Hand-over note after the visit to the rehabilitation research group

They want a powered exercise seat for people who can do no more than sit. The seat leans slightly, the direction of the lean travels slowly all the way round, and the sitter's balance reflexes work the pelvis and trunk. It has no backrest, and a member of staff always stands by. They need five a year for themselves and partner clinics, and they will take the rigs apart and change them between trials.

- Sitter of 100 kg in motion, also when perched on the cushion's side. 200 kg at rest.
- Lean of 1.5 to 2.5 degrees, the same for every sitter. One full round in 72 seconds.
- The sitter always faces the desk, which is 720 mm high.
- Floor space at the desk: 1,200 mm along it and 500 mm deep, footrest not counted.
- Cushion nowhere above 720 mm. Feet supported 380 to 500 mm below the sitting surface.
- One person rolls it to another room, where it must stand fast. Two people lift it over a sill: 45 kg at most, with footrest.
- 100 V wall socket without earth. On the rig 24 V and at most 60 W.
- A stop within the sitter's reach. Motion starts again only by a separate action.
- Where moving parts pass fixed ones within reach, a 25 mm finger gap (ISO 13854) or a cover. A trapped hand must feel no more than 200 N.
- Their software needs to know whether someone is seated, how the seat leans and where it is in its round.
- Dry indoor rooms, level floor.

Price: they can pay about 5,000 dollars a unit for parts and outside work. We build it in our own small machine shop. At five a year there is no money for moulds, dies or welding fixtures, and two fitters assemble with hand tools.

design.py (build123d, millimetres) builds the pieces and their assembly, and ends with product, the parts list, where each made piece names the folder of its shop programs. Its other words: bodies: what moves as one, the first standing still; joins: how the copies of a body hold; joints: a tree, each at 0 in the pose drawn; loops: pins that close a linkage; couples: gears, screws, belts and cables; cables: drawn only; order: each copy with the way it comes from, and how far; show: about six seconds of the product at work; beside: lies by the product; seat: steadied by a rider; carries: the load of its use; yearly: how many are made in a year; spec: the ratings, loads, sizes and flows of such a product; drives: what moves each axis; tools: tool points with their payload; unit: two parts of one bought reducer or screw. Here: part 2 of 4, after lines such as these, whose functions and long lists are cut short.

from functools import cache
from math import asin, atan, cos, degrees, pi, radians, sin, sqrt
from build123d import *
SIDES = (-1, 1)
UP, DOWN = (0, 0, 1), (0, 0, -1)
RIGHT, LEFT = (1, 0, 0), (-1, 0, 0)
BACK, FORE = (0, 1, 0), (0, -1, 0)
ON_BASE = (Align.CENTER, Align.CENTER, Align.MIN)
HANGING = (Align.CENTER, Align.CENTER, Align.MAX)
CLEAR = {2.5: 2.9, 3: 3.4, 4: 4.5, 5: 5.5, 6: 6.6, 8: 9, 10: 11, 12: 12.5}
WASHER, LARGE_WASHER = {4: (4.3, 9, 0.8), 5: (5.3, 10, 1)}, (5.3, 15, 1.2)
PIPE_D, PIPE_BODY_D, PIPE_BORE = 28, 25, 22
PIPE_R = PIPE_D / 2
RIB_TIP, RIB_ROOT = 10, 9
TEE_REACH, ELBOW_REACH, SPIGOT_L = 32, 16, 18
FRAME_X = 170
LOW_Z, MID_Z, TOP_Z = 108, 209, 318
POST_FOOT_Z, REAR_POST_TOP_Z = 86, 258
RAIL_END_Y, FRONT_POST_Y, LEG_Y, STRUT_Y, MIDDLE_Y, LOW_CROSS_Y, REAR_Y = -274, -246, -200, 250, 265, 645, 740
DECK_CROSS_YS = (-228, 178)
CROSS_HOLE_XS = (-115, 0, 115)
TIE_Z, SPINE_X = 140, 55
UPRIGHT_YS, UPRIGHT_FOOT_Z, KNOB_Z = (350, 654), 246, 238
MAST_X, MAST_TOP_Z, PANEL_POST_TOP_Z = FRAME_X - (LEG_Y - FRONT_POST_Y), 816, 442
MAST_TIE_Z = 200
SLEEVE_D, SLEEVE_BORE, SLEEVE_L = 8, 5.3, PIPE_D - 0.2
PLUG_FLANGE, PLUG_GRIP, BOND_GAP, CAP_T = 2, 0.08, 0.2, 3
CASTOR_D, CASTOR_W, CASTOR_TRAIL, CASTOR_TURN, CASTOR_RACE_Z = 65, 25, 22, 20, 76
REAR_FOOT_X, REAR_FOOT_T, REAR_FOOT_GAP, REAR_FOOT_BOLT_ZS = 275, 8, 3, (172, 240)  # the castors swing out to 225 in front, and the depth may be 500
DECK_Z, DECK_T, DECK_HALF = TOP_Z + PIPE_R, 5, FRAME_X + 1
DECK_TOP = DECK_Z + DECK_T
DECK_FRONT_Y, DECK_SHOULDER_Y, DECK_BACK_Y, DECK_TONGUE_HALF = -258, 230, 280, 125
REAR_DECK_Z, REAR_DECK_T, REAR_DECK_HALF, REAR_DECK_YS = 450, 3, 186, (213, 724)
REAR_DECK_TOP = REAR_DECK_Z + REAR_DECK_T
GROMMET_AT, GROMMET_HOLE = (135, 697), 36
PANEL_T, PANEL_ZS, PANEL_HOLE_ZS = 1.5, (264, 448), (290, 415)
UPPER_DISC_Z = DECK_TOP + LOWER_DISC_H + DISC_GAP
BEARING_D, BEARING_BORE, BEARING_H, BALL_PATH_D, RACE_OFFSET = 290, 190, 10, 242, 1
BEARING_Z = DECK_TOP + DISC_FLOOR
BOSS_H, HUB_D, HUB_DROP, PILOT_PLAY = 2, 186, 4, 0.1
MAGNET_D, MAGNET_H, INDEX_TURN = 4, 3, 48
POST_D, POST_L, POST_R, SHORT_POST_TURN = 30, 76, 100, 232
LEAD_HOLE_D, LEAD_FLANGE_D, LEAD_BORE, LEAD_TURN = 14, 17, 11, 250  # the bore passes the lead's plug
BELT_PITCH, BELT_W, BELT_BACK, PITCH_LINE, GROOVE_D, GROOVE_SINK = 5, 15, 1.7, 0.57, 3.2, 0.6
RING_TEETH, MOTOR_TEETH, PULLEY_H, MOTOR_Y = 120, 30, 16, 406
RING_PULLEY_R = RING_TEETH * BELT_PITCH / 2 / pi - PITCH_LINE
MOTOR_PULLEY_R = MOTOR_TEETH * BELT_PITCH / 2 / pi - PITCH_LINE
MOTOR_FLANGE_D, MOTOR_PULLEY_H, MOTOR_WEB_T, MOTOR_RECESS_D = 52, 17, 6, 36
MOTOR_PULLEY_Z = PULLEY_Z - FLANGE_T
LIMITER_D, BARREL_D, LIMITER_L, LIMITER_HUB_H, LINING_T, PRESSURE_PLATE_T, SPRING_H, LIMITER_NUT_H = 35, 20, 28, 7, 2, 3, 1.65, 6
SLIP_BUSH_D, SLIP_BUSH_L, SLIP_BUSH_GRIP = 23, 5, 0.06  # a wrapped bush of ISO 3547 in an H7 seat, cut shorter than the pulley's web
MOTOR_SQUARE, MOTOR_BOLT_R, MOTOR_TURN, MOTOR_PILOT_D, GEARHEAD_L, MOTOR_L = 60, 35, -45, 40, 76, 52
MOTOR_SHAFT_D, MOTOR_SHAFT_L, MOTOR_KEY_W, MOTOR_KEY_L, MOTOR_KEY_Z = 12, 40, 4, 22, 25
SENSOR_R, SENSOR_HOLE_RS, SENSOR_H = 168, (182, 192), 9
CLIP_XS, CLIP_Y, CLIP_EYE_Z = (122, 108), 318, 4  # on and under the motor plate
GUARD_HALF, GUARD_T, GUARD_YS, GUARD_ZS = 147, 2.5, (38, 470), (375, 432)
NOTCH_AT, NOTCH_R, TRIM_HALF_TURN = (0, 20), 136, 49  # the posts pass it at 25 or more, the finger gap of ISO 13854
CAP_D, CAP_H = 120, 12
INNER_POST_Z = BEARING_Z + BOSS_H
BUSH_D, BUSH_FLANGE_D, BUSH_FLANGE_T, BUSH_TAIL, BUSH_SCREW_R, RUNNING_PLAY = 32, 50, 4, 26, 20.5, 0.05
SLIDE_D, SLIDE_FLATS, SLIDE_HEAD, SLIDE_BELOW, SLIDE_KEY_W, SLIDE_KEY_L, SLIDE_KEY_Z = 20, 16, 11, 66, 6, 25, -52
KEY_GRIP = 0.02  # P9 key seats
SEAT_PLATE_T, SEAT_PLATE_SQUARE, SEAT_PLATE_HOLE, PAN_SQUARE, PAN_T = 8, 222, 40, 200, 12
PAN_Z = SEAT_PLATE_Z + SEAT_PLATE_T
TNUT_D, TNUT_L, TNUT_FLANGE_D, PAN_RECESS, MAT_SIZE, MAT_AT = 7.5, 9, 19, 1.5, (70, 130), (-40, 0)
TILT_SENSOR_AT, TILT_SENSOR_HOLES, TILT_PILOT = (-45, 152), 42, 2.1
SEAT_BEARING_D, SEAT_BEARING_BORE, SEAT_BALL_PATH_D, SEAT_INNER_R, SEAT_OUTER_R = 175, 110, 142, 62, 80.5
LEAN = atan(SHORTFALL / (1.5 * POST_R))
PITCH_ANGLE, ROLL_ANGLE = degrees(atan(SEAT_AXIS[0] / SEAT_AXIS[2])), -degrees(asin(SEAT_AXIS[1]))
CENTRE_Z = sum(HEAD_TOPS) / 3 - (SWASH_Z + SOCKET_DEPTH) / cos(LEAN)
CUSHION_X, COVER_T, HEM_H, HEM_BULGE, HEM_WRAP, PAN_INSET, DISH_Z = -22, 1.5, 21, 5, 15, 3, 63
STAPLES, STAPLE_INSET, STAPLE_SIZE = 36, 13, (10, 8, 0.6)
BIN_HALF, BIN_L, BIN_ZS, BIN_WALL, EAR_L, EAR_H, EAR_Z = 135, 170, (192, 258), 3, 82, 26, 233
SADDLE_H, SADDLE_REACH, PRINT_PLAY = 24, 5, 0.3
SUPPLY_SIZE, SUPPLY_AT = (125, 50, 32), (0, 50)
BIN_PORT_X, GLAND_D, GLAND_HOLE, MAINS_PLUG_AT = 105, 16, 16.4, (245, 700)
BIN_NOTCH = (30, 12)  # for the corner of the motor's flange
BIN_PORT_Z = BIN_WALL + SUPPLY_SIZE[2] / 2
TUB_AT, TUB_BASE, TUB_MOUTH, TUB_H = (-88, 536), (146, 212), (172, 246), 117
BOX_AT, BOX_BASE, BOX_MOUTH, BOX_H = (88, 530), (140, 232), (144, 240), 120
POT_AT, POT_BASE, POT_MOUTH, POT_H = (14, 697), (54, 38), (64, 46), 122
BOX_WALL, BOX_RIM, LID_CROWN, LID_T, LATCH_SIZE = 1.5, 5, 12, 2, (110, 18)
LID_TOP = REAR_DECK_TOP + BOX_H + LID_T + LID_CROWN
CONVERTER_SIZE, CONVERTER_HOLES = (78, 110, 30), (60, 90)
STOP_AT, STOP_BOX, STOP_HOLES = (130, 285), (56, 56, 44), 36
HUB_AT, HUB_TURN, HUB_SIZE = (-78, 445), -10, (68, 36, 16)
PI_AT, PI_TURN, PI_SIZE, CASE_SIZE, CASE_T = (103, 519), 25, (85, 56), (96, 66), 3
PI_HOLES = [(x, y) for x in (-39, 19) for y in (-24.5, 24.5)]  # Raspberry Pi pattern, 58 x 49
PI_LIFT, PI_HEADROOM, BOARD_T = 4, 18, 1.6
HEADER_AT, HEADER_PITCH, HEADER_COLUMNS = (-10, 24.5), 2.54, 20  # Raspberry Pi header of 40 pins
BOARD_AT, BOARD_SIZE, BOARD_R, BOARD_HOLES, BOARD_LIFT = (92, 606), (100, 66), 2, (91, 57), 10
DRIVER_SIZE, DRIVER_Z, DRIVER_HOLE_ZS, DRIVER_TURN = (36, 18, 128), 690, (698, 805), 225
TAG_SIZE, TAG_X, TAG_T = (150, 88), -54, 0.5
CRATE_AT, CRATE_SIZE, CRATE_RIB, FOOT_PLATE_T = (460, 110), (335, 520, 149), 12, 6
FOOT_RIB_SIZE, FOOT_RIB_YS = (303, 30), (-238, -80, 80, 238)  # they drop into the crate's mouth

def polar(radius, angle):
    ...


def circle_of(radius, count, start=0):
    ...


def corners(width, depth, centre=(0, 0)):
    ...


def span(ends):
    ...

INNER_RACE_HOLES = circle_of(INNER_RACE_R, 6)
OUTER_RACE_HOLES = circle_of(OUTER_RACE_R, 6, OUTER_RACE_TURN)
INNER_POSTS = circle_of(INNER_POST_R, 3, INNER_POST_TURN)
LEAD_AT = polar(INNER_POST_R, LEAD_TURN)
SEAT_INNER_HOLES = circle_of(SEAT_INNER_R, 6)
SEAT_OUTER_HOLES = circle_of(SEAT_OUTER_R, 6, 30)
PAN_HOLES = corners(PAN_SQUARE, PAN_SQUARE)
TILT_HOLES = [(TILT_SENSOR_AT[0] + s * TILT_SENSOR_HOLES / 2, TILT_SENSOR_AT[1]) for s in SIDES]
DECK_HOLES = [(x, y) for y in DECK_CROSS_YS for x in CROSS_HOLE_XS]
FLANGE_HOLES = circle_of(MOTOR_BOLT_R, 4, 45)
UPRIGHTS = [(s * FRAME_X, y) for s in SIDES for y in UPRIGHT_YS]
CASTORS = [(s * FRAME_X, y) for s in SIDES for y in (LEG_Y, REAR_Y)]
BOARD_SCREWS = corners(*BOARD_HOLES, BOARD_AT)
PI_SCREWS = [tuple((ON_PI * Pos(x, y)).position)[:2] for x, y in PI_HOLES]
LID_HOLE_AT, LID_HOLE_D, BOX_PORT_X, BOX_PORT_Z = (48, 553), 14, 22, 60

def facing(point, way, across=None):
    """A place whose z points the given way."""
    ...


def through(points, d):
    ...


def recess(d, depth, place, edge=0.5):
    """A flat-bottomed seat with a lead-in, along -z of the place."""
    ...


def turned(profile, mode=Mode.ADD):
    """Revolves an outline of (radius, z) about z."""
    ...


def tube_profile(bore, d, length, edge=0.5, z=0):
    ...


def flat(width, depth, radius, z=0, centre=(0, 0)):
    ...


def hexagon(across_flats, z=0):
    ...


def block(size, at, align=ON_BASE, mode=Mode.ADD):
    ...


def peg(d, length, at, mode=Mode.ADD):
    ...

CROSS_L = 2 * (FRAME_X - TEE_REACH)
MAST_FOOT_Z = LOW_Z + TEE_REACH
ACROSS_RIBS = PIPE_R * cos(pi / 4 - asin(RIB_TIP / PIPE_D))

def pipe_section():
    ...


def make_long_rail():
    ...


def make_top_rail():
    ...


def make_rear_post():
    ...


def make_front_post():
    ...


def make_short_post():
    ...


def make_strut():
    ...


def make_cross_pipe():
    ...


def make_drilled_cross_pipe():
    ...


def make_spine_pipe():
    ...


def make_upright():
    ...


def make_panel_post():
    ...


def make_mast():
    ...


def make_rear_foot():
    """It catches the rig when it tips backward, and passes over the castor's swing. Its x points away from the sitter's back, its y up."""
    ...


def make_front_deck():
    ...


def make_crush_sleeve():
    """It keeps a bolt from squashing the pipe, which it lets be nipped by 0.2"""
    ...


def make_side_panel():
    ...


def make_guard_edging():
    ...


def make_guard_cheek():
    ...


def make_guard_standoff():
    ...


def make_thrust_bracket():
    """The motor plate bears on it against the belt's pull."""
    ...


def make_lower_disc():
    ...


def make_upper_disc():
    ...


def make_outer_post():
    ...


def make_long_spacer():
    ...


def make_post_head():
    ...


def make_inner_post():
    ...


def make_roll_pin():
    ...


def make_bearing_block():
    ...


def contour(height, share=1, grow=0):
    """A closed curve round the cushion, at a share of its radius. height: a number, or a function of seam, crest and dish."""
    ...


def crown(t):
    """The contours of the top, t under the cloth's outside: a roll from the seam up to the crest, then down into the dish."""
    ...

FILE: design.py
def make_seat_foam():
    top, foot = crown(COVER_T), contour(PAN_T, 1, -COVER_T)
    with BuildPart() as part:
        add(Solid(Shell([Face(foot), *Shell.make_loft([foot, top[0]]).faces(), *Shell.make_loft(top).faces(), Face(top[-1])])).fix())
    return part.part


def make_seat_pan():
    floor = PAN_T - PAN_RECESS
    with BuildPart() as part:
        extrude(Face(contour(COVER_T, 1, -HEM_BULGE - PAN_INSET)), PAN_T - COVER_T, UP)
        extrude(Face(contour(0, 1, -PAN_INSET - HEM_WRAP - 1)), COVER_T, UP)
        with Locations(*[(x, y, PAN_T) for x, y in PAN_HOLES]):
            CounterBoreHole(TNUT_D / 2, TNUT_FLANGE_D / 2 + 0.5, PAN_RECESS)
        extrude(flat(MAT_SIZE[0] + 1, MAT_SIZE[1] + 1, 6, floor, MAT_AT), PAN_RECESS, mode=Mode.SUBTRACT)
        through([LEAD_AT], LEAD_FLANGE_D + 1)
        through(TILT_HOLES, TILT_PILOT)
    return part.part


# ---------------------------------------------------------------- Electrics' housings, tag and footrest


def make_supply_bin():
    """Its origin is the foot of the wall that is bolted to the cross pipe."""
    height, ear_z = span(BIN_ZS), EAR_Z - BIN_ZS[0]
    with BuildPart() as part:
        extrude(flat(2 * BIN_HALF, BIN_L, 4, centre=(0, BIN_L / 2)), height)
        extrude(flat(2 * (BIN_HALF - BIN_WALL), BIN_L - 2 * BIN_WALL, 1, BIN_WALL, (0, BIN_L / 2)), height, mode=Mode.SUBTRACT)
        tip = BIN_L + EAR_L - EAR_H / 2
        with BuildSketch(Plane.YZ.offset(-BIN_HALF), Plane.YZ.offset(BIN_HALF - BIN_WALL)):
            Polygon((BIN_L - 5, 0), (BIN_L + 5, 0), (BIN_L + 30, ear_z - EAR_H / 2), (tip, ear_z - EAR_H / 2), (tip, ear_z + EAR_H / 2), (BIN_L - 5, ear_z + EAR_H / 2), align=None)
            with Locations((tip, ear_z)):
                Circle(EAR_H / 2)
                Circle(3, mode=Mode.SUBTRACT)
            with Locations((BIN_L + 8, ear_z)):
                Circle(3, mode=Mode.SUBTRACT)
        extrude(amount=BIN_WALL)
        # A saddle on the cross pipe, which takes the bin's overhang
        with BuildSketch(Plane.YZ):
            with Locations((0, MID_Z - BIN_ZS[0])):
                Rectangle(SADDLE_REACH, SADDLE_H, align=(Align.MAX, Align.CENTER))
                Rectangle(SADDLE_REACH, RIB_TIP + 2 * PRINT_PLAY, align=(Align.MAX, Align.CENTER), mode=Mode.SUBTRACT)
            with Locations((-PIPE_R, MID_Z - BIN_ZS[0])):
                Circle(PIPE_BODY_D / 2 + PRINT_PLAY / 2, mode=Mode.SUBTRACT)
        extrude(amount=BIN_HALF - 5, both=True)
        # A cradle for the supply
        extrude(flat(SUPPLY_SIZE[0] + 7, SUPPLY_SIZE[1] + 7, 5, BIN_WALL, SUPPLY_AT), 8)
        extrude(flat(SUPPLY_SIZE[0] + 1, SUPPLY_SIZE[1] + 1, 2, BIN_WALL, SUPPLY_AT), 8, mode=Mode.SUBTRACT)
        for x in CROSS_HOLE_XS:
            peg(CLEAR[5], BIN_WALL, facing((x, 0, MID_Z - BIN_ZS[0]), BACK), Mode.SUBTRACT)
        for s in SIDES:
            peg(GLAND_HOLE, BIN_WALL, facing((s * BIN_PORT_X, BIN_L, BIN_PORT_Z), FORE), Mode.SUBTRACT)
        block((BIN_NOTCH[0], 4 * BIN_WALL, BIN_NOTCH[1]), (0, BIN_L, height), HANGING, Mode.SUBTRACT)
    return part.part


def make_case_plate():
    with BuildPart() as part:
        extrude(flat(*CASE_SIZE, 4), CASE_T)
        through(PI_HOLES, CLEAR[2.5])
    return part.part


def make_case_lid():
    """It stops short of the pin header, so that wires can be plugged in."""
    with BuildPart() as part:
        add(make_case_plate())
        extrude(flat(48, 26, 2, centre=(-10, CASE_SIZE[1] / 2)), CASE_T, mode=Mode.SUBTRACT)
    return part.part


def make_interface_board():
    with BuildPart() as part:
        extrude(flat(*BOARD_SIZE, BOARD_R), BOARD_T)
        through(corners(*BOARD_HOLES), 3.2)
    return part.part


def make_tag():
    with BuildPart() as part:
        extrude(flat(*TAG_SIZE, 2), TAG_T)
    return part.part


def make_footrest_plate():
    with BuildPart() as part:
        extrude(flat(*CRATE_SIZE[:2], 12), FOOT_PLATE_T)
    return part.part


def make_footrest_rib():
    with BuildPart() as part:
        extrude(flat(*FOOT_RIB_SIZE, 2), FOOT_PLATE_T)
    return part.part

# ---------------------------------------------------------------- Bought: frame fittings
# Each connector is two halves that its own bolt draws onto the pipe; it is drawn shut, as one solid

FIT = 0.04


def claws(z=0, way=1):
    """Cuts the groove that grips a rib of a pipe lying along x at height z."""
    with BuildSketch(Plane.YZ.offset(-PIPE_D)) as groove:
        with Locations((0, z)):
            Circle(PIPE_R)
            Rectangle(RIB_TIP + FIT, 2 * PIPE_D, mode=Mode.INTERSECT)
            Circle(PIPE_BODY_D / 2 + FIT)
    cutter = groove.sketch
    extrude(cutter, 2 * PIPE_D, mode=Mode.SUBTRACT)


def spigot(place):
    """The fitting's bolt spreads it against the pipe's bore."""
    r = (PIPE_BORE + FIT) / 2
    with Locations(place):
        Cylinder(r, SPIGOT_L - 1, align=ON_BASE)
        with Locations((0, 0, SPIGOT_L - 1)):
            Cone(r, r - 1, 1, align=ON_BASE)


def clamp_bolt(z, reach):
    """The fitting's own bolt across its two halves: a sunk socket head on each side."""
    for way in (BACK, FORE):
        mouth = facing((0, 0, z), way, RIGHT)
        peg(12, 8, mouth * Pos(0, 0, reach - 5), Mode.SUBTRACT)
        peg(9.5, 4, mouth * Pos(0, 0, reach - 5))
        extrude(mouth * hexagon(4, reach - 4), 3, mode=Mode.SUBTRACT)


def connector_head():
    with BuildSketch(Plane.YZ) as taper:
        Polygon((-8.5, 9), (8.5, 9), (8.5, 12), (PIPE_R, 20), (PIPE_R, TEE_REACH), (-PIPE_R, TEE_REACH), (-PIPE_R, 20), (-8.5, 12), align=None)
    wedge = taper.sketch
    extrude(wedge, PIPE_R + 1, both=True)
    with Locations((0, 0, 0)):
        Cylinder(PIPE_R - 0.2, TEE_REACH, align=ON_BASE, mode=Mode.INTERSECT)
    claws()


def make_tee_connector():
    """Its origin lies on the axis of the pipe whose rib it grips; that pipe runs along x."""
    with BuildPart() as part:
        connector_head()
        clamp_bolt(24, PIPE_R)
        spigot(Pos(0, 0, TEE_REACH))
    return part.part


def make_elbow_connector():
    """One spigot toward -y, one downward."""
    with BuildPart() as part:
        Sphere(PIPE_R - 0.4)
        peg(PIPE_D - 0.4, ELBOW_REACH, facing((0, 0, 0), FORE))
        peg(PIPE_D - 0.2, TEE_REACH, facing((0, 0, 0), DOWN))
        clamp_bolt(-23, PIPE_R)
        spigot(facing((0, -ELBOW_REACH, 0), FORE))
        spigot(facing((0, 0, -TEE_REACH), DOWN))
    return part.part


def make_parallel_connector():
    gap = LEG_Y - FRONT_POST_Y
    with BuildPart() as part:
        block((36, 20, gap - 18), (0, 0, 9))
        fillet(part.edges().filter_by(Axis.Z), 3)
        claws()
        claws(gap)
        clamp_bolt(gap / 2, 10)
    return part.part


KNOB_SEAT, KNOB_L, JAW_R, JAW_GAP, JAW_LEAD = 24, 18, 17, 1.5, 1.5
KNOB_AXIS_Z = KNOB_Z - MID_Z


def clamp_half(s, screw_hole):
    """A claw that hooks under the rail's rib below, half a socket for an upright above, and the knob's screw between them."""
    floor, top = UPRIGHT_FOOT_Z - MID_Z, PANEL_ZS[0] - 2 - MID_Z
    turned([(0, 9), (11, 9), (JAW_R, 17), (JAW_R, top - 0.5), (JAW_R - 0.5, top), (0, top)])
    peg(14, KNOB_SEAT, facing((0, 0, KNOB_AXIS_Z), BACK))
    extrude(Plane.YZ.offset(-PIPE_D) * Face(pipe_section().face().outer_wire()), 2 * PIPE_D, RIGHT, mode=Mode.SUBTRACT)
    recess(PIPE_D + FIT, top - floor, Pos(0, 0, top), JAW_LEAD)
    peg(screw_hole, 2 * KNOB_SEAT, facing((0, KNOB_SEAT, KNOB_AXIS_Z), FORE), Mode.SUBTRACT)
    split(bisect_by=Plane(origin=(0, s * JAW_GAP / 2, 0), z_dir=(0, s, 0)))


def make_knob_clamp():
    """The outer half, on which the knob bears."""
    with BuildPart() as part:
        clamp_half(1, CLEAR[6])
    return part.part


def make_clamp_jaw():
    """The inner half, which the knob's screw draws across the gap."""
    with BuildPart() as part:
        clamp_half(-1, 6)
    return part.part


def make_knob():
    """It is pressed onto the knurl of a socket screw's head; the knurl is left off"""
    with BuildPart() as part:
        turned([(3, 0), (9, 0), (9, 4), (16, 5), (18, 7), (18, KNOB_L - 2), (16, KNOB_L), (5 - PLUG_GRIP / 2, KNOB_L), (5 - PLUG_GRIP / 2, KNOB_L - 6), (3, KNOB_L - 6)])
        with PolarLocations(21.5, 7):
            Hole(5)
    return part.part


def finned_stem(bore, hole_d, length):
    """A plastic stem below z = 0 with two gripping fins. They stand 0.5 over the hole as sold, and are drawn squeezed"""
    core, fin = hole_d / 2 - 0.6, (hole_d + PLUG_GRIP) / 2
    fins = [point for z in (-6.5, -3.5) for point in ((core, z), (fin, z + 1.2), (fin, z + 2), (core, z + 2))]
    turned([(bore / 2, -length), (core, -length), *fins, (core, 0), (bore / 2, 0)])


def make_pipe_cap():
    with BuildPart() as part:
        extrude(pipe_section(), CAP_T)
        peg(PIPE_BORE + 1, CAP_T, (0, 0, 0))
        finned_stem(PIPE_BORE - 5, PIPE_BORE, 8)
    return part.part


def threaded_plug(size):
    """Its flange lies on the pipe's end at z = 0. It is bonded in, since the extruded bore varies too much for a press fit."""
    r = (PIPE_BORE - BOND_GAP) / 2
    with BuildPart() as part:
        turned([(size / 2, PLUG_FLANGE), (PIPE_R - 1, PLUG_FLANGE), (PIPE_R - 1, 0), (r, 0), (r, 1 - SPIGOT_L), (r - 1, -SPIGOT_L), (size / 2, -SPIGOT_L)])
    return part.part


def make_castor_plug():
    return threaded_plug(10)


def make_deck_plug():
    return threaded_plug(8)


CASTOR_TOP = POST_FOOT_Z - PLUG_FLANGE


def make_castor_stem():
    with BuildPart() as part:
        turned([(0, CASTOR_RACE_Z - 6), (6, CASTOR_RACE_Z - 6), (6, CASTOR_RACE_Z), (19, CASTOR_RACE_Z), (19, CASTOR_RACE_Z + 2), (16, CASTOR_RACE_Z + 4), (0, CASTOR_RACE_Z + 4)])
        extrude(hexagon(19, CASTOR_RACE_Z + 4), CASTOR_TOP - CASTOR_RACE_Z - 4)
        peg(10, 15, (0, 0, CASTOR_TOP))
    return part.part


def make_castor_fork():
    axle, half, crown_z = (CASTOR_TRAIL, CASTOR_D / 2), CASTOR_W / 2 + 1, CASTOR_D + 2
    with BuildPart() as part:
        turned([(0, crown_z), (21, crown_z), (21, CASTOR_RACE_Z - 3), (18, CASTOR_RACE_Z - FIT), (6 + FIT, CASTOR_RACE_Z - FIT), (6 + FIT, CASTOR_RACE_Z - 6 - FIT), (0, CASTOR_RACE_Z - 6 - FIT)])
        with BuildSketch(Plane.XZ.offset(half), Plane.XZ.offset(-half - 2)):
            Polygon((-12, crown_z + 2), (-10, 56), (axle[0] - 8, axle[1] - 4), (axle[0] + 9, axle[1]), (axle[0] + 6, 62), (12, crown_z + 2), align=None)
            with Locations(axle):
                Circle(9)
        extrude(amount=2)
        peg(8, 2 * half, facing((axle[0], -half, axle[1]), BACK))
        for way in (BACK, FORE):
            peg(11, 2, facing((axle[0], way[1] * (half + 2), axle[1]), way))
        with BuildSketch(Plane.XZ):  # brake pedal
            Polygon((14, crown_z + 2), (14, crown_z), (32, crown_z), (48, 60), (49, 62), (33, crown_z + 2), align=None)
        extrude(amount=11, both=True)
    return part.part


def make_castor_wheel():
    with BuildPart() as part:
        Cylinder(CASTOR_D / 2, CASTOR_W)
        fillet(part.edges().filter_by(GeomType.CIRCLE), 7)
        for way in (UP, DOWN):
            peg(40, 4, facing((0, 0, way[2] * (CASTOR_W / 2 - 3)), way), Mode.SUBTRACT)
        Cylinder(8, CASTOR_W + 1.6)
        Hole(4 + FIT)
    return part.part


def make_edge_trim():
    with BuildPart() as part:
        with BuildSketch(Plane.XZ):
            with Locations((NOTCH_R + 5, GUARD_T / 2)):
                RectangleRounded(16, GUARD_T + 4, 2)
            with Locations((NOTCH_R, 0)):
                Rectangle(20, GUARD_T, align=(Align.MIN, Align.MIN), mode=Mode.SUBTRACT)
        revolve(axis=Axis.Z, revolution_arc=2 * TRIM_HALF_TURN)
    return part.part


def make_grommet():
    r = GROMMET_HOLE / 2
    with BuildPart() as part:
        turned([(r - 2.5, -2), (r + 1, -2), (r + 1, 0), (r, 0), (r, REAR_DECK_T), (r + 3, REAR_DECK_T), (r + 3, REAR_DECK_T + 2), (r - 2.5, REAR_DECK_T + 2)])
    return part.part


# ---------------------------------------------------------------- Bought: drive and bearings


def race(bore, d, holes, size):
    with BuildPart() as part:
        turned(tube_profile(bore, d, BEARING_H))
        through(holes, size)
    return part.part


def make_inner_race():
    return race(BEARING_BORE, BALL_PATH_D - 2 * FIT, INNER_RACE_HOLES, 6)


def make_outer_race():
    return race(BALL_PATH_D, BEARING_D, OUTER_RACE_HOLES, 6)


def make_seat_inner_race():
    return race(SEAT_BEARING_BORE, SEAT_BALL_PATH_D - 2 * FIT, SEAT_INNER_HOLES, 5)


def make_seat_outer_race():
    return race(SEAT_BALL_PATH_D, SEAT_BEARING_D, SEAT_OUTER_HOLES, 5)


MOTOR_KEYWAY = MOTOR_SHAFT_D / 2 + 1.8  # DIN 6885 for a 12 mm shaft
HUB_SET_SCREWS = [(0, MOTOR_SHAFT_D / 2 + 1.5), (90, MOTOR_SHAFT_D / 2)]
BARREL_FLATS = BARREL_D - 2
# The torque limiter's stack, from the underside of its hub
LINING_ZS = (LIMITER_HUB_H, LIMITER_HUB_H + LINING_T + MOTOR_WEB_T)
PRESSURE_PLATE_Z = LINING_ZS[1] + LINING_T
SPRING_Z = PRESSURE_PLATE_Z + PRESSURE_PLATE_T
LIMITER_NUT_Z = SPRING_Z + SPRING_H


def make_limiter_hub():
    """It is keyed to the gearhead's shaft. The pulley's bush runs on its barrel, whose threaded end has two flats for the pressure plate."""
    with BuildPart() as part:
        turned(tube_profile(MOTOR_SHAFT_D, LIMITER_D, LIMITER_HUB_H))
        turned(tube_profile(MOTOR_SHAFT_D, BARREL_D - RUNNING_PLAY, LIMITER_L))
        block((MOTOR_KEYWAY, MOTOR_KEY_W, LIMITER_L), (MOTOR_KEYWAY / 2, 0, 0), mode=Mode.SUBTRACT)
        for s in SIDES:
            block((BARREL_D, 2, LIMITER_L), (0, s * (BARREL_FLATS / 2 + 1), LINING_ZS[1]), mode=Mode.SUBTRACT)
        for angle, _ in HUB_SET_SCREWS:
            peg(4, LIMITER_D, facing((0, 0, LIMITER_HUB_H / 2), (*polar(1, angle), 0)), Mode.SUBTRACT)
    return part.part


def make_limiter_bush():
    """It bears the belt's pull while the limiter slips, and keeps the aluminium pulley off the dry steel barrel. Its seam is left off"""
    with BuildPart() as part:
        turned(tube_profile(BARREL_D, SLIP_BUSH_D + SLIP_BUSH_GRIP, SLIP_BUSH_L, 0.3))
    return part.part


def make_pressure_plate():
    with BuildPart() as part:
        with BuildSketch() as bore:
            Circle(BARREL_D / 2 + PILOT_PLAY)
            Rectangle(LIMITER_D, BARREL_FLATS + PILOT_PLAY, mode=Mode.INTERSECT)
        peg(LIMITER_D, PRESSURE_PLATE_T, (0, 0, 0))
        extrude(bore.sketch, PRESSURE_PLATE_T, mode=Mode.SUBTRACT)
    return part.part


def make_limiter_spring():
    """A disc spring, 1.9 high when free."""
    bore, rim, t = BARREL_D / 2 + PILOT_PLAY, (LIMITER_D - 1) / 2, 0.8
    with BuildPart() as part:
        turned([(bore, SPRING_H), (bore, SPRING_H - t), (rim - 0.4, 0), (rim, 0), (rim, t), (bore + 0.4, SPRING_H)])
    return part.part


def make_limiter_nut():
    with BuildPart() as part:
        turned(tube_profile(BARREL_D, LIMITER_D - 3, LIMITER_NUT_H))
        for x, y in circle_of(13, 4):
            peg(3, LIMITER_NUT_H / 2, (x, y, LIMITER_NUT_H / 2), Mode.SUBTRACT)
    return part.part


def make_gearhead():
    with BuildPart() as part:
        extrude(flat(MOTOR_SQUARE, MOTOR_SQUARE, 4, -14), 14)
        extrude(flat(MOTOR_SQUARE, MOTOR_SQUARE, 4, -GEARHEAD_L), 8)
        peg(MOTOR_SQUARE - 2, GEARHEAD_L, (0, 0, -GEARHEAD_L))
        peg(MOTOR_PILOT_D, 3, (0, 0, 0))
        through([(0, 0)], MOTOR_SHAFT_D + 2 * FIT)
        peg(44, GEARHEAD_L - 24, (0, 0, 8 - GEARHEAD_L), Mode.SUBTRACT)
        for x, y in FLANGE_HOLES:
            peg(5, 14, (x, y, -14), Mode.SUBTRACT)
            peg(4, 8, (x, y, -GEARHEAD_L), Mode.SUBTRACT)
        peg(17, 8, (0, 0, -GEARHEAD_L), Mode.SUBTRACT)
        peg(5, MOTOR_SQUARE, facing((0, 0, 4 - GEARHEAD_L), RIGHT), Mode.SUBTRACT)
    return part.part


def make_gearhead_output():
    """The shaft on its planet carrier."""
    with BuildPart() as part:
        turned(tube_profile(0, MOTOR_SHAFT_D - FIT / 2, MOTOR_SHAFT_L + 18, z=-18))
        peg(42, GEARHEAD_L - 24 - 2 * FIT, (0, 0, 8 - GEARHEAD_L + FIT))
        peg(16 + 2 * FIT, 17, (0, 0, 8 - GEARHEAD_L), Mode.SUBTRACT)
        with BuildSketch(Plane.YZ.offset(MOTOR_SHAFT_D / 2 - 2.5)):
            with Locations((0, MOTOR_KEY_Z)):
                SlotOverall(MOTOR_KEY_L, MOTOR_KEY_W - KEY_GRIP, rotation=90)
        extrude(amount=MOTOR_KEY_W, mode=Mode.SUBTRACT)
    return part.part


def make_gearhead_input():
    """The first sun wheel, on a collar that a set screw locks to the motor's shaft."""
    with BuildPart() as part:
        peg(16, 24, (0, 0, 0))
        peg(8, 20, (0, 0, 0), Mode.SUBTRACT)
        peg(4, 8, facing((0, 0, 4), RIGHT), Mode.SUBTRACT)
    return part.part


def make_motor_stator():
    with BuildPart() as part:
        extrude(flat(MOTOR_SQUARE, MOTOR_SQUARE, 4, -8), 8)
        turned(tube_profile(0, MOTOR_SQUARE - 3, MOTOR_L - 2, 2, -MOTOR_L))
        block((12, 20, 14), (MOTOR_SQUARE / 2, 0, -24))
        through(FLANGE_HOLES, CLEAR[4])
        peg(29, MOTOR_L - 20, (0, 0, 10 - MOTOR_L), Mode.SUBTRACT)
        peg(8 + 2 * FIT, MOTOR_L, (0, 0, 3 - MOTOR_L), Mode.SUBTRACT)
    return part.part


def make_motor_rotor():
    with BuildPart() as part:
        peg(8, MOTOR_L + 14, (0, 0, 4 - MOTOR_L))
        peg(28, MOTOR_L - 20 - 2 * FIT, (0, 0, 10 - MOTOR_L + FIT))
    return part.part


def make_belt():
    slant = asin((RING_PULLEY_R - MOTOR_PULLEY_R) / MOTOR_Y)
    strand = MOTOR_Y * cos(slant)

    def loop(more):
        big, small = RING_PULLEY_R + more, MOTOR_PULLEY_R + more
        a, b = (big * cos(slant), big * sin(slant)), (small * cos(slant), MOTOR_Y + small * sin(slant))
        with BuildSketch() as outline:
            with BuildLine():
                ThreePointArc((-a[0], a[1]), (0, -big), a)
                Line(a, b)
                ThreePointArc(b, (0, MOTOR_Y + small), (-b[0], b[1]))
                Line((-b[0], b[1]), (-a[0], a[1]))
            make_face()
        return outline.sketch

    # Teeth on the free strands only
    steps = [k * BELT_PITCH for k in range(6, int(strand / BELT_PITCH) - 2)]
    r = RING_PULLEY_R - GROOVE_SINK
    with BuildPart() as part:
        with BuildSketch():
            add(loop(BELT_BACK))
            add(loop(0), mode=Mode.SUBTRACT)
            with Locations(*[(s * (r * cos(slant) - k * sin(slant)), r * sin(slant) + k * cos(slant)) for s in SIDES for k in steps]):
                Circle(GROOVE_D / 2 - 0.1)
        extrude(amount=BELT_W)
    return part.part


def parallel_key(width, length):
    with BuildPart() as part:
        with BuildSketch():
            SlotOverall(length, width)
        extrude(amount=width)
    return part.part


def make_motor_key():
    return parallel_key(MOTOR_KEY_W, MOTOR_KEY_L)


def make_slide_key():
    return parallel_key(SLIDE_KEY_W, SLIDE_KEY_L)


def make_staple():
    """The top of its crown lies on z = 0, sunk into the cloth; its legs point to -z."""
    width, length, wire = STAPLE_SIZE
    with BuildPart() as part:
        block((width, 1.5 * wire, length), (0, 0, 0), HANGING)
        block((width - 2 * wire, 1.5 * wire, length), (0, 0, -wire), HANGING, Mode.SUBTRACT)
    return part.part


def make_tee_nut():
    """Its four prongs, which bite into the plywood, are left off"""
    with BuildPart() as part:
        turned([(3, 0), (TNUT_FLANGE_D / 2, 0), (TNUT_FLANGE_D / 2, -PAN_RECESS), (TNUT_D / 2, -PAN_RECESS), (TNUT_D / 2, -PAN_RECESS - TNUT_L), (3, -PAN_RECESS - TNUT_L)])
    return part.part


def make_index_magnet():
    with BuildPart() as part:
        turned(tube_profile(0, MAGNET_D, MAGNET_H, 0.2))
    return part.part


# ---------------------------------------------------------------- Bought: electrics


def make_index_sensor():
    with BuildPart() as part:
        extrude(flat(30, 12, 1.5, centre=(15, 0)), SENSOR_H)
        through([(r - SENSOR_R, 0) for r in SENSOR_HOLE_RS], CLEAR[3])
    return part.part


def make_tilt_sensor():
    with BuildPart() as part:
        extrude(flat(TILT_SENSOR_HOLES + 10, 24, 3), 2)
        extrude(flat(30, 24, 3), 10)
        through([(s * TILT_SENSOR_HOLES / 2, 0) for s in SIDES], CLEAR[3])
    return part.part


def make_seat_mat():
    with BuildPart() as part:
        extrude(flat(*MAT_SIZE, 6), PAN_RECESS)
    return part.part


RELIEF_L = 12  # the moulded strain reliefs of its two cords


def make_power_supply():
    with BuildPart() as part:
        extrude(flat(*SUPPLY_SIZE[:2], 5), SUPPLY_SIZE[2])
        fillet(part.edges().group_by(Axis.Z)[-1], 3)
        with Locations(*[facing((s * SUPPLY_SIZE[0] / 2, 0, SUPPLY_SIZE[2] / 2), (s, 0, 0)) for s in SIDES]):
            Cone(6, 4.5, RELIEF_L, align=ON_BASE)
    return part.part


GLAND_THREAD_L = 9


def make_cable_gland():
    """Its shoulder lies on z = 0; the domed nut squeezes its seal onto the cable."""
    with BuildPart() as part:
        turned([(0, -GLAND_THREAD_L), (GLAND_D / 2, -GLAND_THREAD_L), (GLAND_D / 2, 15), (9, 15), (9, 17), (6, 21), (0, 21)])
        extrude(hexagon(19), 4)
        extrude(hexagon(19, 7), 8)
        Hole(3.25)
    return part.part


def make_lead_bush():
    """Its flange lies on z = 0."""
    with BuildPart() as part:
        turned(tube_profile(LEAD_BORE - 0.2, LEAD_FLANGE_D, 1.5, 0.3))
        finned_stem(LEAD_BORE, LEAD_HOLE_D, CAP_H + 1)
    return part.part


def make_cable_clip():
    with BuildPart() as part:
        extrude(flat(12, 12, 1.5), 1.2)
        block((7, 8, 2 * CLIP_EYE_Z - 1), (0, 0, 0))
        peg(3.1, 8, facing((0, -4, CLIP_EYE_Z), BACK), Mode.SUBTRACT)
    return part.part


def make_mains_plug():
    with BuildPart() as part:
        extrude(flat(26, 36, 4), 18)
        for s in SIDES:
            block((1.5, 17, 6.3), (s * 6.35, 26, 6))
    return part.part


def make_converter():
    with BuildPart() as part:
        extrude(flat(*CONVERTER_SIZE[:2], 3), CONVERTER_SIZE[2])
        block((40, 12, 12), (0, CONVERTER_SIZE[1] / 2 - 8, CONVERTER_SIZE[2]))
        for x, y in corners(*CONVERTER_HOLES):
            peg(4, 10, (x, y, 0), Mode.SUBTRACT)
    return part.part


def make_stop_box():
    with BuildPart() as part:
        extrude(flat(*STOP_BOX[:2], 6), STOP_BOX[2])
        fillet(part.edges().group_by(Axis.Z)[-1], 3)
        peg(28, 5, (0, 0, STOP_BOX[2]))
        peg(22, 20, (0, 0, STOP_BOX[2] - 15), Mode.SUBTRACT)  # 22 mm panel hole of IEC 60947-5
        for s in SIDES:
            peg(4, 12, (s * STOP_HOLES / 2, 0, 0), Mode.SUBTRACT)
    return part.part


STOP_STROKE = 4


def make_stop_button():
    r, neck = 11 - FIT, 5 + STOP_STROKE
    with BuildPart() as part:
        turned([(0, -10), (r, -10), (r, neck), (19, neck), (20, neck + 1), (20, neck + 6), (16, neck + 10), (0, neck + 12)])
    return part.part


DRIVER_TAB, TERMINAL_SIZE, TERMINAL_AT, TERMINAL_WAYS = 3, (10, 12, 20), (8, 58), (-7.5, -2.5, 2.5, 7.5)


def make_motor_driver():
    """Its back lies on x = 0 and its connectors face +x."""
    width, depth, height = DRIVER_SIZE
    with BuildPart() as part:
        block((DRIVER_TAB, width, height), (DRIVER_TAB / 2, 0, 0))
        block((depth, width, height - 38), (depth / 2, 0, 16))
        block((10, 12, 14), (depth + 5, -9, 80))
        block((6, 14, 10), (depth + 3, 7, 74))
        block((2, 8, 8), (depth - 1, 9, 22), mode=Mode.SUBTRACT)
        for z in DRIVER_HOLE_ZS:
            peg(CLEAR[4], DRIVER_TAB, facing((0, 0, z - DRIVER_Z), RIGHT), Mode.SUBTRACT)
    return part.part


def make_driver_terminal():
    """The driver's plug-in terminal block, with a screw for each wire."""
    with BuildPart() as part:
        Box(*TERMINAL_SIZE, align=(Align.MIN, Align.CENTER, Align.CENTER))
        for z in TERMINAL_WAYS:
            peg(2.6, 2, facing((TERMINAL_SIZE[0] / 2, TERMINAL_SIZE[1] / 2, z), FORE), Mode.SUBTRACT)
    return part.part


def make_serial_adapter():
    with BuildPart() as part:
        Box(12, 25, 31, align=(Align.MIN, Align.MIN, Align.MIN))
        fillet(part.edges().filter_by(Axis.X).group_by(Axis.Y)[-1], 3)
        block((6, 6, 10), (6, 14, -10))
    return part.part


def make_computer():
    """Raspberry Pi 4: network and USB sockets toward +x, power and video toward -y, the pin header toward +y."""
    with BuildPart() as part:
        extrude(flat(*PI_SIZE, 3), BOARD_T)
        through(PI_HOLES, 2.7)
        for size, at in [((21, 16, 13.5), (34, 18)), ((17, 14, 16), (36, -1)), ((17, 14, 16), (36, -19)), ((51, 5, 8.5), HEADER_AT), ((15, 15, 6), (-13, 4)),
                         ((10, 14, 1.2), (3, 4)), ((9, 7.5, 3.2), (PI_PORTS[0], -25.5)), ((7, 7.5, 3), (PI_PORTS[1], -25.5)), ((7, 7.5, 3), (-3, -25.5)), ((7, 14, 6), (11, -23))]:
            block(size, (*at, BOARD_T))
    return part.part


PI_PORTS, PI_PORT_Y, PI_PLUG_L = (-31, -16.5), -29.25, 24


def make_computer_plug():
    """The moulded body of a lead's plug, along -y from the socket's face."""
    with BuildPart() as part:
        with BuildSketch(Plane.XZ):
            RectangleRounded(11, 6, 2)
        extrude(amount=PI_PLUG_L - 7)
        with Locations(facing((0, 7 - PI_PLUG_L, 0), FORE)):
            Cone(2.8, 2, 7, align=ON_BASE)
    return part.part


def make_usb_hub():
    length, width, height = HUB_SIZE
    with BuildPart() as part:
        extrude(flat(length, width, 4), height)
        fillet(part.edges().group_by(Axis.Z)[-1], 2)
        for s in SIDES:
            block((22, 14, 9), (s * (length / 2 + 11), -6, 6))
        peg(10, 1, (0, 4, height - 1), Mode.SUBTRACT)
    return part.part


# ---------------------------------------------------------------- Bought: containers


def grown(size, by):
    return size[0] + 2 * by, size[1] + 2 * by


def container(base, mouth, height, radius, rim):
    """A tapered box with a flat rim."""
    loft([flat(*base, radius), flat(*mouth, radius, height)])
    extrude(flat(*grown(mouth, rim), radius + rim, height - 2), 2)
    loft([flat(*grown(base, -BOX_WALL), radius - BOX_WALL, BOX_WALL), flat(*grown(mouth, -BOX_WALL), radius - BOX_WALL, height)], mode=Mode.SUBTRACT)


def snap_rim(mouth, radius, rim):
    """The lid's edge on z = 0, with a skirt whose bead catches under the rim."""
    edge, r = grown(mouth, rim), radius + rim
    extrude(flat(*grown(edge, 1.7), r + 1.7, -4), 4 + LID_T)
    extrude(flat(*grown(edge, 0.2), r + 0.2, -2), 2, mode=Mode.SUBTRACT)
    loft([flat(*grown(edge, 0.4), r + 0.4, -4), flat(*grown(edge, -0.5), r - 0.5, -2)], mode=Mode.SUBTRACT)


def make_tub():
    with BuildPart() as part:
        container(TUB_BASE, TUB_MOUTH, TUB_H, 16, BOX_RIM)
    return part.part


TUB_DISH = 6


def make_tub_lid():
    with BuildPart() as part:
        snap_rim(TUB_MOUTH, 16, BOX_RIM)
        extrude(flat(*grown(TUB_MOUTH, -4), 12, -TUB_DISH), TUB_DISH)
        loft([flat(*grown(TUB_MOUTH, -9), 8, LID_T - TUB_DISH), flat(*grown(TUB_MOUTH, -5), 12, LID_T)], mode=Mode.SUBTRACT)
    return part.part


def make_white_box():
    with BuildPart() as part:
        container(BOX_BASE, BOX_MOUTH, BOX_H, 12, BOX_RIM)
        through(corners(*CONVERTER_HOLES), CLEAR[4])
        peg(LID_HOLE_D, 12, facing((BOX_PORT_X, 8 - BOX_MOUTH[1] / 2, BOX_PORT_Z), FORE), Mode.SUBTRACT)
    return part.part

def make_white_lid():
    with BuildPart() as part:
        snap_rim(BOX_MOUTH, 12, BOX_RIM)
        with BuildSketch(*[Plane.XZ.offset(s * (BOX_MOUTH[1] / 2 + BOX_RIM + LID_T)) for s in SIDES]):  # a latch flap at each end
            with Locations((0, LID_T / 2)):
                RectangleRounded(*LATCH_SIZE, 4, align=(Align.CENTER, Align.MAX))
        extrude(amount=LID_T / 2, both=True)
        loft([flat(*grown(BOX_MOUTH, -2), 14, LID_T), flat(*grown(BOX_MOUTH, -8), 10, LID_T + LID_CROWN)])
        loft([flat(*grown(BOX_MOUTH, -4), 12), flat(*grown(BOX_MOUTH, -10), 8, LID_CROWN)], mode=Mode.SUBTRACT)
        for points, d in ((PI_SCREWS, CLEAR[2.5]), (BOARD_SCREWS, CLEAR[3]), ([LID_HOLE_AT], LID_HOLE_D)):
            through([(x - BOX_AT[0], y - BOX_AT[1]) for x, y in points], d)
    return part.part


def make_pot():
    with BuildPart() as part:
        container(POT_BASE, POT_MOUTH, POT_H, 10, 4)
    return part.part


def make_crate():
    width, length, height = CRATE_SIZE
    wall, foot = grown((width, length), -CRATE_RIB), 10
    with BuildPart() as part:
        extrude(flat(*wall, 10), height)
        for z, t in ((foot, 3), (foot + 20, 3), (height - 10, 10)):
            extrude(flat(width, length, 20, z), t)
        for x in (-135, -112, -70, 70, 112, 135):
            block((3, length - 3, height - foot - 10), (x, 0, foot))
        for y in (-228, -205, -150, -50, 50, 150, 205, 228):
            block((width - 3, 3, height - foot - 10), (0, y, foot))
        block((110, wall[1] + 3, 55), (0, 0, 60))
        extrude(flat(*grown(wall, -2), 8, 3), height, mode=Mode.SUBTRACT)
    return part.part


# ---------------------------------------------------------------- Standard fasteners

HEAD = {"ISO4762": {3: (5.5, 3, 2.5), 4: (7, 4, 3), 5: (8.5, 5, 4), 6: (10, 6, 5), 8: (13, 8, 6), 10: (16, 10, 8)},
        "ISO7380": {4: (7.6, 2.2, 2.5), 5: (9.5, 2.75, 3)},
        "LOW HEAD": {8: (15, 1.5, 4)},
        "ISO10642": {4: (8.96, 2.48, 2.5), 5: (11.2, 3.1, 3), 6: (13.44, 3.72, 4), 8: (17.92, 4.96, 5)},
        "ISO7045": {2.5: (5, 2.1, 0), 3: (5.6, 2.4, 0)},
        "TAPPING": {2.9: (5.5, 2.4, 0), 4.2: (8, 3.5, 0)},
        "ISO4017": {5: (8, 3.5, 0)},
        "ISO4026": {4: (4, 0, 2), 5: (5, 0, 2.5)}}
NUT = {4: (7, 3.2, 5), 5: (8, 4.7, 6.2), 6: (10, 5.2, 7)}


@cache
def screw(standard, size, length):
    d, height, key = HEAD[standard][size]
    r, tip = size / 2, (0.8 * size, 0.4 * size) if standard == "TAPPING" else (0.1 * size, 0.1 * size)
    shank = [(0, -length), (r - tip[1], -length), (r, tip[0] - length)]
    top = 0 if standard in ("ISO10642", "ISO4026") else height
    with BuildPart() as part:
        if standard == "ISO10642":
            turned(shank + [(r, -height), (d / 2, 0), (0, 0)])
        elif standard in ("ISO4762", "LOW HEAD"):
            turned(shank + [(r, 0), (d / 2, 0), (d / 2, 0.9 * height), (d / 2 - 0.1 * height, height), (0, height)])
        else:
            turned(shank + [(r, 0), (0, 0)])
        if standard == "ISO4017":
            extrude(hexagon(d), height)
        if standard in ("ISO7380", "ISO7045", "TAPPING"):
            with BuildSketch(Plane.XZ):
                with BuildLine():
                    Polyline((0.2 * d, height), (0, height), (0, 0), (d / 2, 0), (d / 2, 0.15 * height))
                    ThreePointArc((d / 2, 0.15 * height), (0.38 * d, 0.68 * height), (0.2 * d, height))
                make_face()
            revolve(axis=Axis.Z)
        if key:
            extrude(hexagon(key, top), -0.45 * size, mode=Mode.SUBTRACT)
    return part.part


@cache
def lock_nut(size):
    across, height, overall = NUT[size]
    with BuildPart() as part:
        extrude(hexagon(across), height)
        peg(0.9 * across, overall, (0, 0, 0))
        Hole(size / 2)
    return part.part


@cache
def ring_spacer(bore, d, length):
    with BuildPart() as part:
        Cylinder(d / 2, length, align=ON_BASE)
        Hole(bore / 2)
    return part.part


@cache
def hex_spacer(size, across, length):
    with BuildPart() as part:
        extrude(hexagon(across), length)
        Hole(size / 2)
    return part.part


# ---------------------------------------------------------------- Layout

def names(piece, count, first=1):
    return [f"{piece}-{k}" for k in range(first, first + count)]


def put(copies, way=None, travel=60, **more):
    """A step of the order of assembly."""
    step = {"put": [copies] if isinstance(copies, str) else list(copies), **more}
    return {**step, "from": list(way), "travel": travel} if way else step


def group(name, steps, way=None, travel=60, **more):
    return [{"group": name, "steps": steps}, put("@" + name, way, travel, **more)]


def against(way):
    return tuple(-v for v in way)


TEES, CLAMPS = [], []


def tee(point, way, along, rail, end):
    """A connector that grips the rail at a point of its axis and carries the end of another pipe."""
    TEES.append(facing(point, way, along))
    name = f"Tee connector-{len(TEES)}"
    CLAMPS.extend([[name, rail, "clamp"], [name, end, "clamp"]])
    return name


def side_frame(k):
    """The steps that build the near (0) or the far (1) side of the frame."""
    x, n = SIDES[k] * FRAME_X, k + 1
    low, mid = names("Long rail", 2, 2 * k + 1)
    leg, post = names("Front post", 2, 2 * k + 1)
    rear, top, strut, short, elbow, tie = (f"{piece}-{n}" for piece in ("Rear post", "Top rail", "Strut", "Short post", "Elbow connector", "Parallel connector"))
    CLAMPS.extend([[elbow, top, "clamp"], [elbow, short, "clamp"], [tie, leg, "clamp"], [tie, post, "clamp"]])
    return [
        put(rear), put(f"Castor plug-{2 * k + 2}", DOWN), put(f"Pipe cap-{n}", UP),
        put([tee((x, REAR_Y, z), FORE, UP, rear, rail) for z, rail in ((LOW_Z, low), (MID_Z, mid))], FORE),
        put(low, FORE),
        put(tee((x, STRUT_Y, LOW_Z), UP, BACK, low, strut), UP), put(strut, UP),
        put(tee((x, STRUT_Y, MID_Z), DOWN, BACK, mid, strut), UP),
        put(mid, FORE, 500),
        put([tee((x, LEG_Y, z), BACK, UP, leg, rail) for z, rail in ((LOW_Z, low), (MID_Z, mid))], FORE),
        put(leg, FORE), put(f"Castor plug-{2 * k + 1}", DOWN), put(tie, FORE), put(post, FORE), put(f"Pipe cap-{n + 2}", DOWN),
        put([tee((x, y, TOP_Z), DOWN, BACK, top, end) for y, end in ((LEG_Y, leg), (FRONT_POST_Y, post))], UP),
        put(tee((x, MIDDLE_Y, MID_Z), UP, BACK, mid, short), UP), put(short, UP),
        *group(f"top rail {n}", [put(top), put(elbow, BACK), put(f"Pipe cap-{n + 4}", FORE)], UP),
    ]


# Each cross pipe: its copy, y, z, the way the pipes at its ends run, and those pipes on the near and the far side
CROSSES = [
    ("Cross pipe-1", FRONT_POST_Y, LOW_Z, UP, ("Front post-2", "Front post-4")),
    ("Cross pipe-2", MIDDLE_Y, LOW_Z, BACK, ("Long rail-1", "Long rail-3")),
    ("Cross pipe-3", LOW_CROSS_Y, LOW_Z, BACK, ("Long rail-1", "Long rail-3")),
    ("Cross pipe-4", REAR_Y, LOW_Z, UP, ("Rear post-1", "Rear post-2")),
    ("Drilled cross pipe-1", DECK_CROSS_YS[0], TOP_Z, BACK, ("Top rail-1", "Top rail-2")),
    ("Drilled cross pipe-2", DECK_CROSS_YS[1], TOP_Z, BACK, ("Top rail-1", "Top rail-2")),
    ("Drilled cross pipe-3", MIDDLE_Y, MID_Z, BACK, ("Long rail-2", "Long rail-4")),
]
FRAME_STEPS = [
    *group("near side", side_frame(0)),
    put([tee((-FRAME_X, y, z), RIGHT, along, ends[0], copy) for copy, y, z, along, ends in CROSSES], RIGHT),
    put([row[0] for row in CROSSES], RIGHT),
    *group("spine", [put("Spine pipe-1"),
                     put(tee((SPINE_X, MIDDLE_Y, LOW_Z), BACK, RIGHT, "Cross pipe-2", "Spine pipe-1"), FORE),
                     put(tee((SPINE_X, LOW_CROSS_Y, LOW_Z), FORE, RIGHT, "Cross pipe-3", "Spine pipe-1"), BACK)], RIGHT, 120),
    put([tee((FRAME_X, y, z), LEFT, along, ends[1], copy) for copy, y, z, along, ends in CROSSES], RIGHT),
    *group("far side", side_frame(1), RIGHT),
]
MAST_TEES = [tee((s * MAST_X, REAR_Y, LOW_Z), UP, RIGHT, "Cross pipe-4", end) for s, end in zip(SIDES, ("Panel post-1", "Mast-1"))]

MAST_TIES = names("Parallel connector", 2, 3)
CLAMPS.extend([tie, end, "clamp"] for tie, ends in zip(MAST_TIES, (("Rear post-1", "Panel post-1"), ("Rear post-2", "Mast-1"))) for end in ends)

CENTRE = (0, 0, CENTRE_Z)
ON_SLIDE = Pos(*CENTRE)
ON_CROSS = ON_SLIDE * Rot(0, PITCH_ANGLE, 0)
ON_SEAT = ON_CROSS * Rot(ROLL_ANGLE, 0, 0)
ON_PAN = ON_SEAT * Pos(0, 0, PAN_Z)
ROLL_AXIS, CROSS_UP = (tuple((ON_CROSS * Pos(*way)).position - Vector(CENTRE)) for way in (RIGHT, UP))
ON_SWASH = ON_SLIDE * Rot(0, 0, SHORT_POST_TURN) * Rot(0, degrees(LEAN), 0)
ON_MOTOR = Pos(0, MOTOR_Y, DECK_TOP) * Rot(0, 0, MOTOR_TURN)
ON_LIMITER = ON_MOTOR * Pos(0, 0, MOTOR_PULLEY_Z - LINING_T - LIMITER_HUB_H - DECK_TOP)
ON_CLAMPS = [facing((x, y, MID_Z), UP, BACK if x < 0 else FORE) for x, y in UPRIGHTS]
ON_BOARD = Pos(*BOARD_AT, LID_TOP + BOARD_LIFT)
ON_DRIVER = Pos(MAST_X, REAR_Y, DRIVER_Z) * Rot(0, 0, DRIVER_TURN) * Pos(ACROSS_RIBS, 0, 0)
ON_HUB = Pos(*HUB_AT, REAR_DECK_TOP + TUB_H + LID_T) * Rot(0, 0, HUB_TURN)
ON_CASTORS = [Pos(x, y, 0) * Rot(0, 0, CASTOR_TURN) for x, y in CASTORS]
FLIP = Rot(180, 0, 0)
GUARD_Z = GUARD_ZS[1] - GUARD_T
STAPLE_LINE = contour(0, 1, -STAPLE_INSET).edge()
PI_Z = CASE_T + PI_LIFT
PI_PORT_Z = PI_Z + BOARD_T + 1.6
CASE_LID_Z = PI_Z + BOARD_T + PI_HEADROOM
INNER_RIB_X = FRAME_X - PIPE_R
# The nine bolts through the drilled cross pipes, each on the pipe's axis, with z toward its nut
PIPE_BOLTS = [Pos(x, y, TOP_Z) * FLIP for x, y in DECK_HOLES] + [facing((x, MIDDLE_Y, MID_Z), FORE) for x in CROSS_HOLE_XS]
# The rear feet's four bolts, likewise
FOOT_BOLTS = [facing((-FRAME_X, y, z), way) for y, way in ((FRONT_POST_Y, BACK), (REAR_Y, FORE)) for z in REAR_FOOT_BOLT_ZS]


def at(points, z, turn=Rot()):
    return [Pos(x, y, z) * turn for x, y in points]


def spot(place, *point):
    return tuple((place * Pos(*point)).position)


def port(place, point, way):
    """A point on a placed piece and a heading there."""
    return spot(place, *point), tuple(Vector(spot(place, *way)) - place.position)


def lead(d, finish, *stations, on_seat=0):
    """A cable through stations: a point, or a point and the heading there. Its first on_seat stations move with the seat."""
    points = [Vector(*(s[0] if len(s) == 2 else s)) for s in stations]
    legs = [(b - a).normalized() for a, b in zip(points, points[1:])]
    ways = [legs[0], *[(a + b).normalized() for a, b in zip(legs, legs[1:])], legs[-1]]
    ways = [Vector(*s[1]).normalized() if len(s) == 2 else way for s, way in zip(stations, ways)]
    bodies = ["seat"] * on_seat + ["frame"] * (len(points) - on_seat)
    return {"d": d, "finish": finish, "through": [[on, [round(v, 1) for v in p], [round(v, 3) for v in way]] for on, p, way in zip(bodies, points, ways)]}


if __name__ == "__main__":
    long_rail, top_rail, rear_post, front_post, short_post, strut = make_long_rail(), make_top_rail(), make_rear_post(), make_front_post(), make_short_post(), make_strut()
    cross_pipe, drilled_cross_pipe, upright = make_cross_pipe(), make_drilled_cross_pipe(), make_upright()
    tee_connector, elbow, tie, pipe_cap = make_tee_connector(), make_elbow_connector(), make_parallel_connector(), make_pipe_cap()
    knob_clamp, clamp_jaw, knob = make_knob_clamp(), make_clamp_jaw(), make_knob()
    castor_plug, deck_plug, castor_stem, castor_fork, castor_wheel = make_castor_plug(), make_deck_plug(), make_castor_stem(), make_castor_fork(), make_castor_wheel()
    side_panel, edging, cheek, standoff, bracket = make_side_panel(), make_guard_edging(), make_guard_cheek(), make_guard_standoff(), make_thrust_bracket()
    outer_post, inner_post, long_spacer, post_head = make_outer_post(), make_inner_post(), make_long_spacer(), make_post_head()
    roll_pin, bearing_block, staple, tee_nut = make_roll_pin(), make_bearing_block(), make_staple(), make_tee_nut()
    sleeve, foot_rib, rear_foot = make_crush_sleeve(), make_footrest_rib(), make_rear_foot()
    side_xs = [s * FRAME_X for s in SIDES]
    assembly = Compound(children=[
        *[facing((x, LEG_Y + TEE_REACH, z), BACK, RIGHT) * long_rail for x in side_xs for z in (LOW_Z, MID_Z)],  # Long rail
        *[facing((x, RAIL_END_Y, TOP_Z), BACK, RIGHT) * top_rail for x in side_xs],  # Top rail
        *[Pos(x, REAR_Y, POST_FOOT_Z) * rear_post for x in side_xs],  # Rear post
        *[Pos(x, y, POST_FOOT_Z) * front_post for x in side_xs for y in (LEG_Y, FRONT_POST_Y)],  # Front post
        *[Pos(x, MIDDLE_Y, MID_Z + TEE_REACH) * short_post for x in side_xs],  # Short post
        *[Pos(x, STRUT_Y, LOW_Z + TEE_REACH) * strut for x in side_xs],  # Strut
        *[facing((-CROSS_L / 2, y, z), RIGHT, UP) * cross_pipe for _, y, z, *_ in CROSSES[:4]],  # Cross pipe
        *[facing((-CROSS_L / 2, y, z), RIGHT, UP if z == TOP_Z else BACK) * drilled_cross_pipe for _, y, z, *_ in CROSSES[4:]],  # Drilled cross pipe
        facing((SPINE_X, MIDDLE_Y + TEE_REACH, LOW_Z), BACK, RIGHT) * make_spine_pipe(),  # Spine pipe-1
        *[facing((x, y, UPRIGHT_FOOT_Z), UP, RIGHT if x < 0 else LEFT) * upright for x, y in UPRIGHTS],  # Upright
        Pos(-MAST_X, REAR_Y, MAST_FOOT_Z) * make_panel_post(),  # Panel post-1
        Pos(MAST_X, REAR_Y, MAST_FOOT_Z) * make_mast(),  # Mast-1
        *[place * tee_connector for place in TEES],  # Tee connector
        *[Pos(x, MIDDLE_Y, TOP_Z) * elbow for x in side_xs],  # Elbow connector
        *[facing((x, FRONT_POST_Y, TIE_Z), BACK, UP) * tie for x in side_xs],  # Parallel connector
        *[facing((s * MAST_X, REAR_Y, MAST_TIE_Z), (s, 0, 0), UP) * tie for s in SIDES],  # Parallel connector
        *[place * knob_clamp for place in ON_CLAMPS],  # Knob clamp
        *[place * clamp_jaw for place in ON_CLAMPS],  # Clamp jaw
        *[facing((x + x / FRAME_X * KNOB_SEAT, y, KNOB_Z), (x, 0, 0), UP) * knob for x, y in UPRIGHTS],  # Knob
        *[facing((x + x / FRAME_X * (KNOB_SEAT + KNOB_L - 6), y, KNOB_Z), (x, 0, 0), UP) * screw("ISO4762", 6, 50) for x, y in UPRIGHTS],  # Knob screw
        *[Pos(x, REAR_Y, REAR_POST_TOP_Z) * pipe_cap for x in side_xs],  # Pipe cap
        *[Pos(x, FRONT_POST_Y, POST_FOOT_Z) * FLIP * pipe_cap for x in side_xs],  # Pipe cap
        *[facing((x, RAIL_END_Y, TOP_Z), FORE, RIGHT) * pipe_cap for x in side_xs],  # Pipe cap
        *[Pos(s * MAST_X, REAR_Y, z) * pipe_cap for s, z in zip(SIDES, (PANEL_POST_TOP_Z, MAST_TOP_Z))],  # Pipe cap
        *[place * castor_plug for place in at(CASTORS, POST_FOOT_Z, FLIP)],  # Castor plug
        *[place * deck_plug for place in at(UPRIGHTS, REAR_DECK_Z - PLUG_FLANGE)],  # Deck plug
        *[place * castor_stem for place in ON_CASTORS],  # Castor stem
        *[place * castor_fork for place in ON_CASTORS],  # Castor fork
        *[place * facing((CASTOR_TRAIL, 0, CASTOR_D / 2), BACK) * castor_wheel for place in ON_CASTORS],  # Castor wheel

        Pos(0, 0, DECK_Z) * make_front_deck(),  # Front deck-1
        *[place * screw("ISO10642", 5, 45) for place in at(DECK_HOLES, DECK_TOP)],  # Deck screw
        *[place * Pos(0, 0, PIPE_R - SLEEVE_L) * sleeve for place in PIPE_BOLTS],  # Crush sleeve
        *[place * Pos(0, 0, PIPE_R) * ring_spacer(*LARGE_WASHER) for place in PIPE_BOLTS],  # Large washer
        *[place * Pos(0, 0, PIPE_R + LARGE_WASHER[2]) * lock_nut(5) for place in PIPE_BOLTS],  # Lock nut M5
        facing((TAG_X, DECK_FRONT_Y, DECK_TOP - TAG_SIZE[1] / 2), FORE, RIGHT) * make_tag(),  # Tag-1
        Pos(0, 0, DECK_TOP) * make_lower_disc(),  # Lower disc-1
        Pos(0, 0, BEARING_Z) * make_inner_race(),  # Inner race-1
        *[place * screw("ISO4762", 6, 20) for place in at(INNER_RACE_HOLES, DECK_Z, FLIP)],  # Race screw
        *[place * inner_post for place in at(INNER_POSTS, INNER_POST_Z)],  # Inner post
        *[place * screw("ISO4762", 8, 25) for place in at(INNER_POSTS, DECK_TOP, FLIP)],  # Inner post screw

        Pos(0, 0, BEARING_Z + RACE_OFFSET) * make_outer_race(),  # Outer race-1
        Pos(0, 0, UPPER_DISC_Z) * make_upper_disc(),  # Upper disc-1
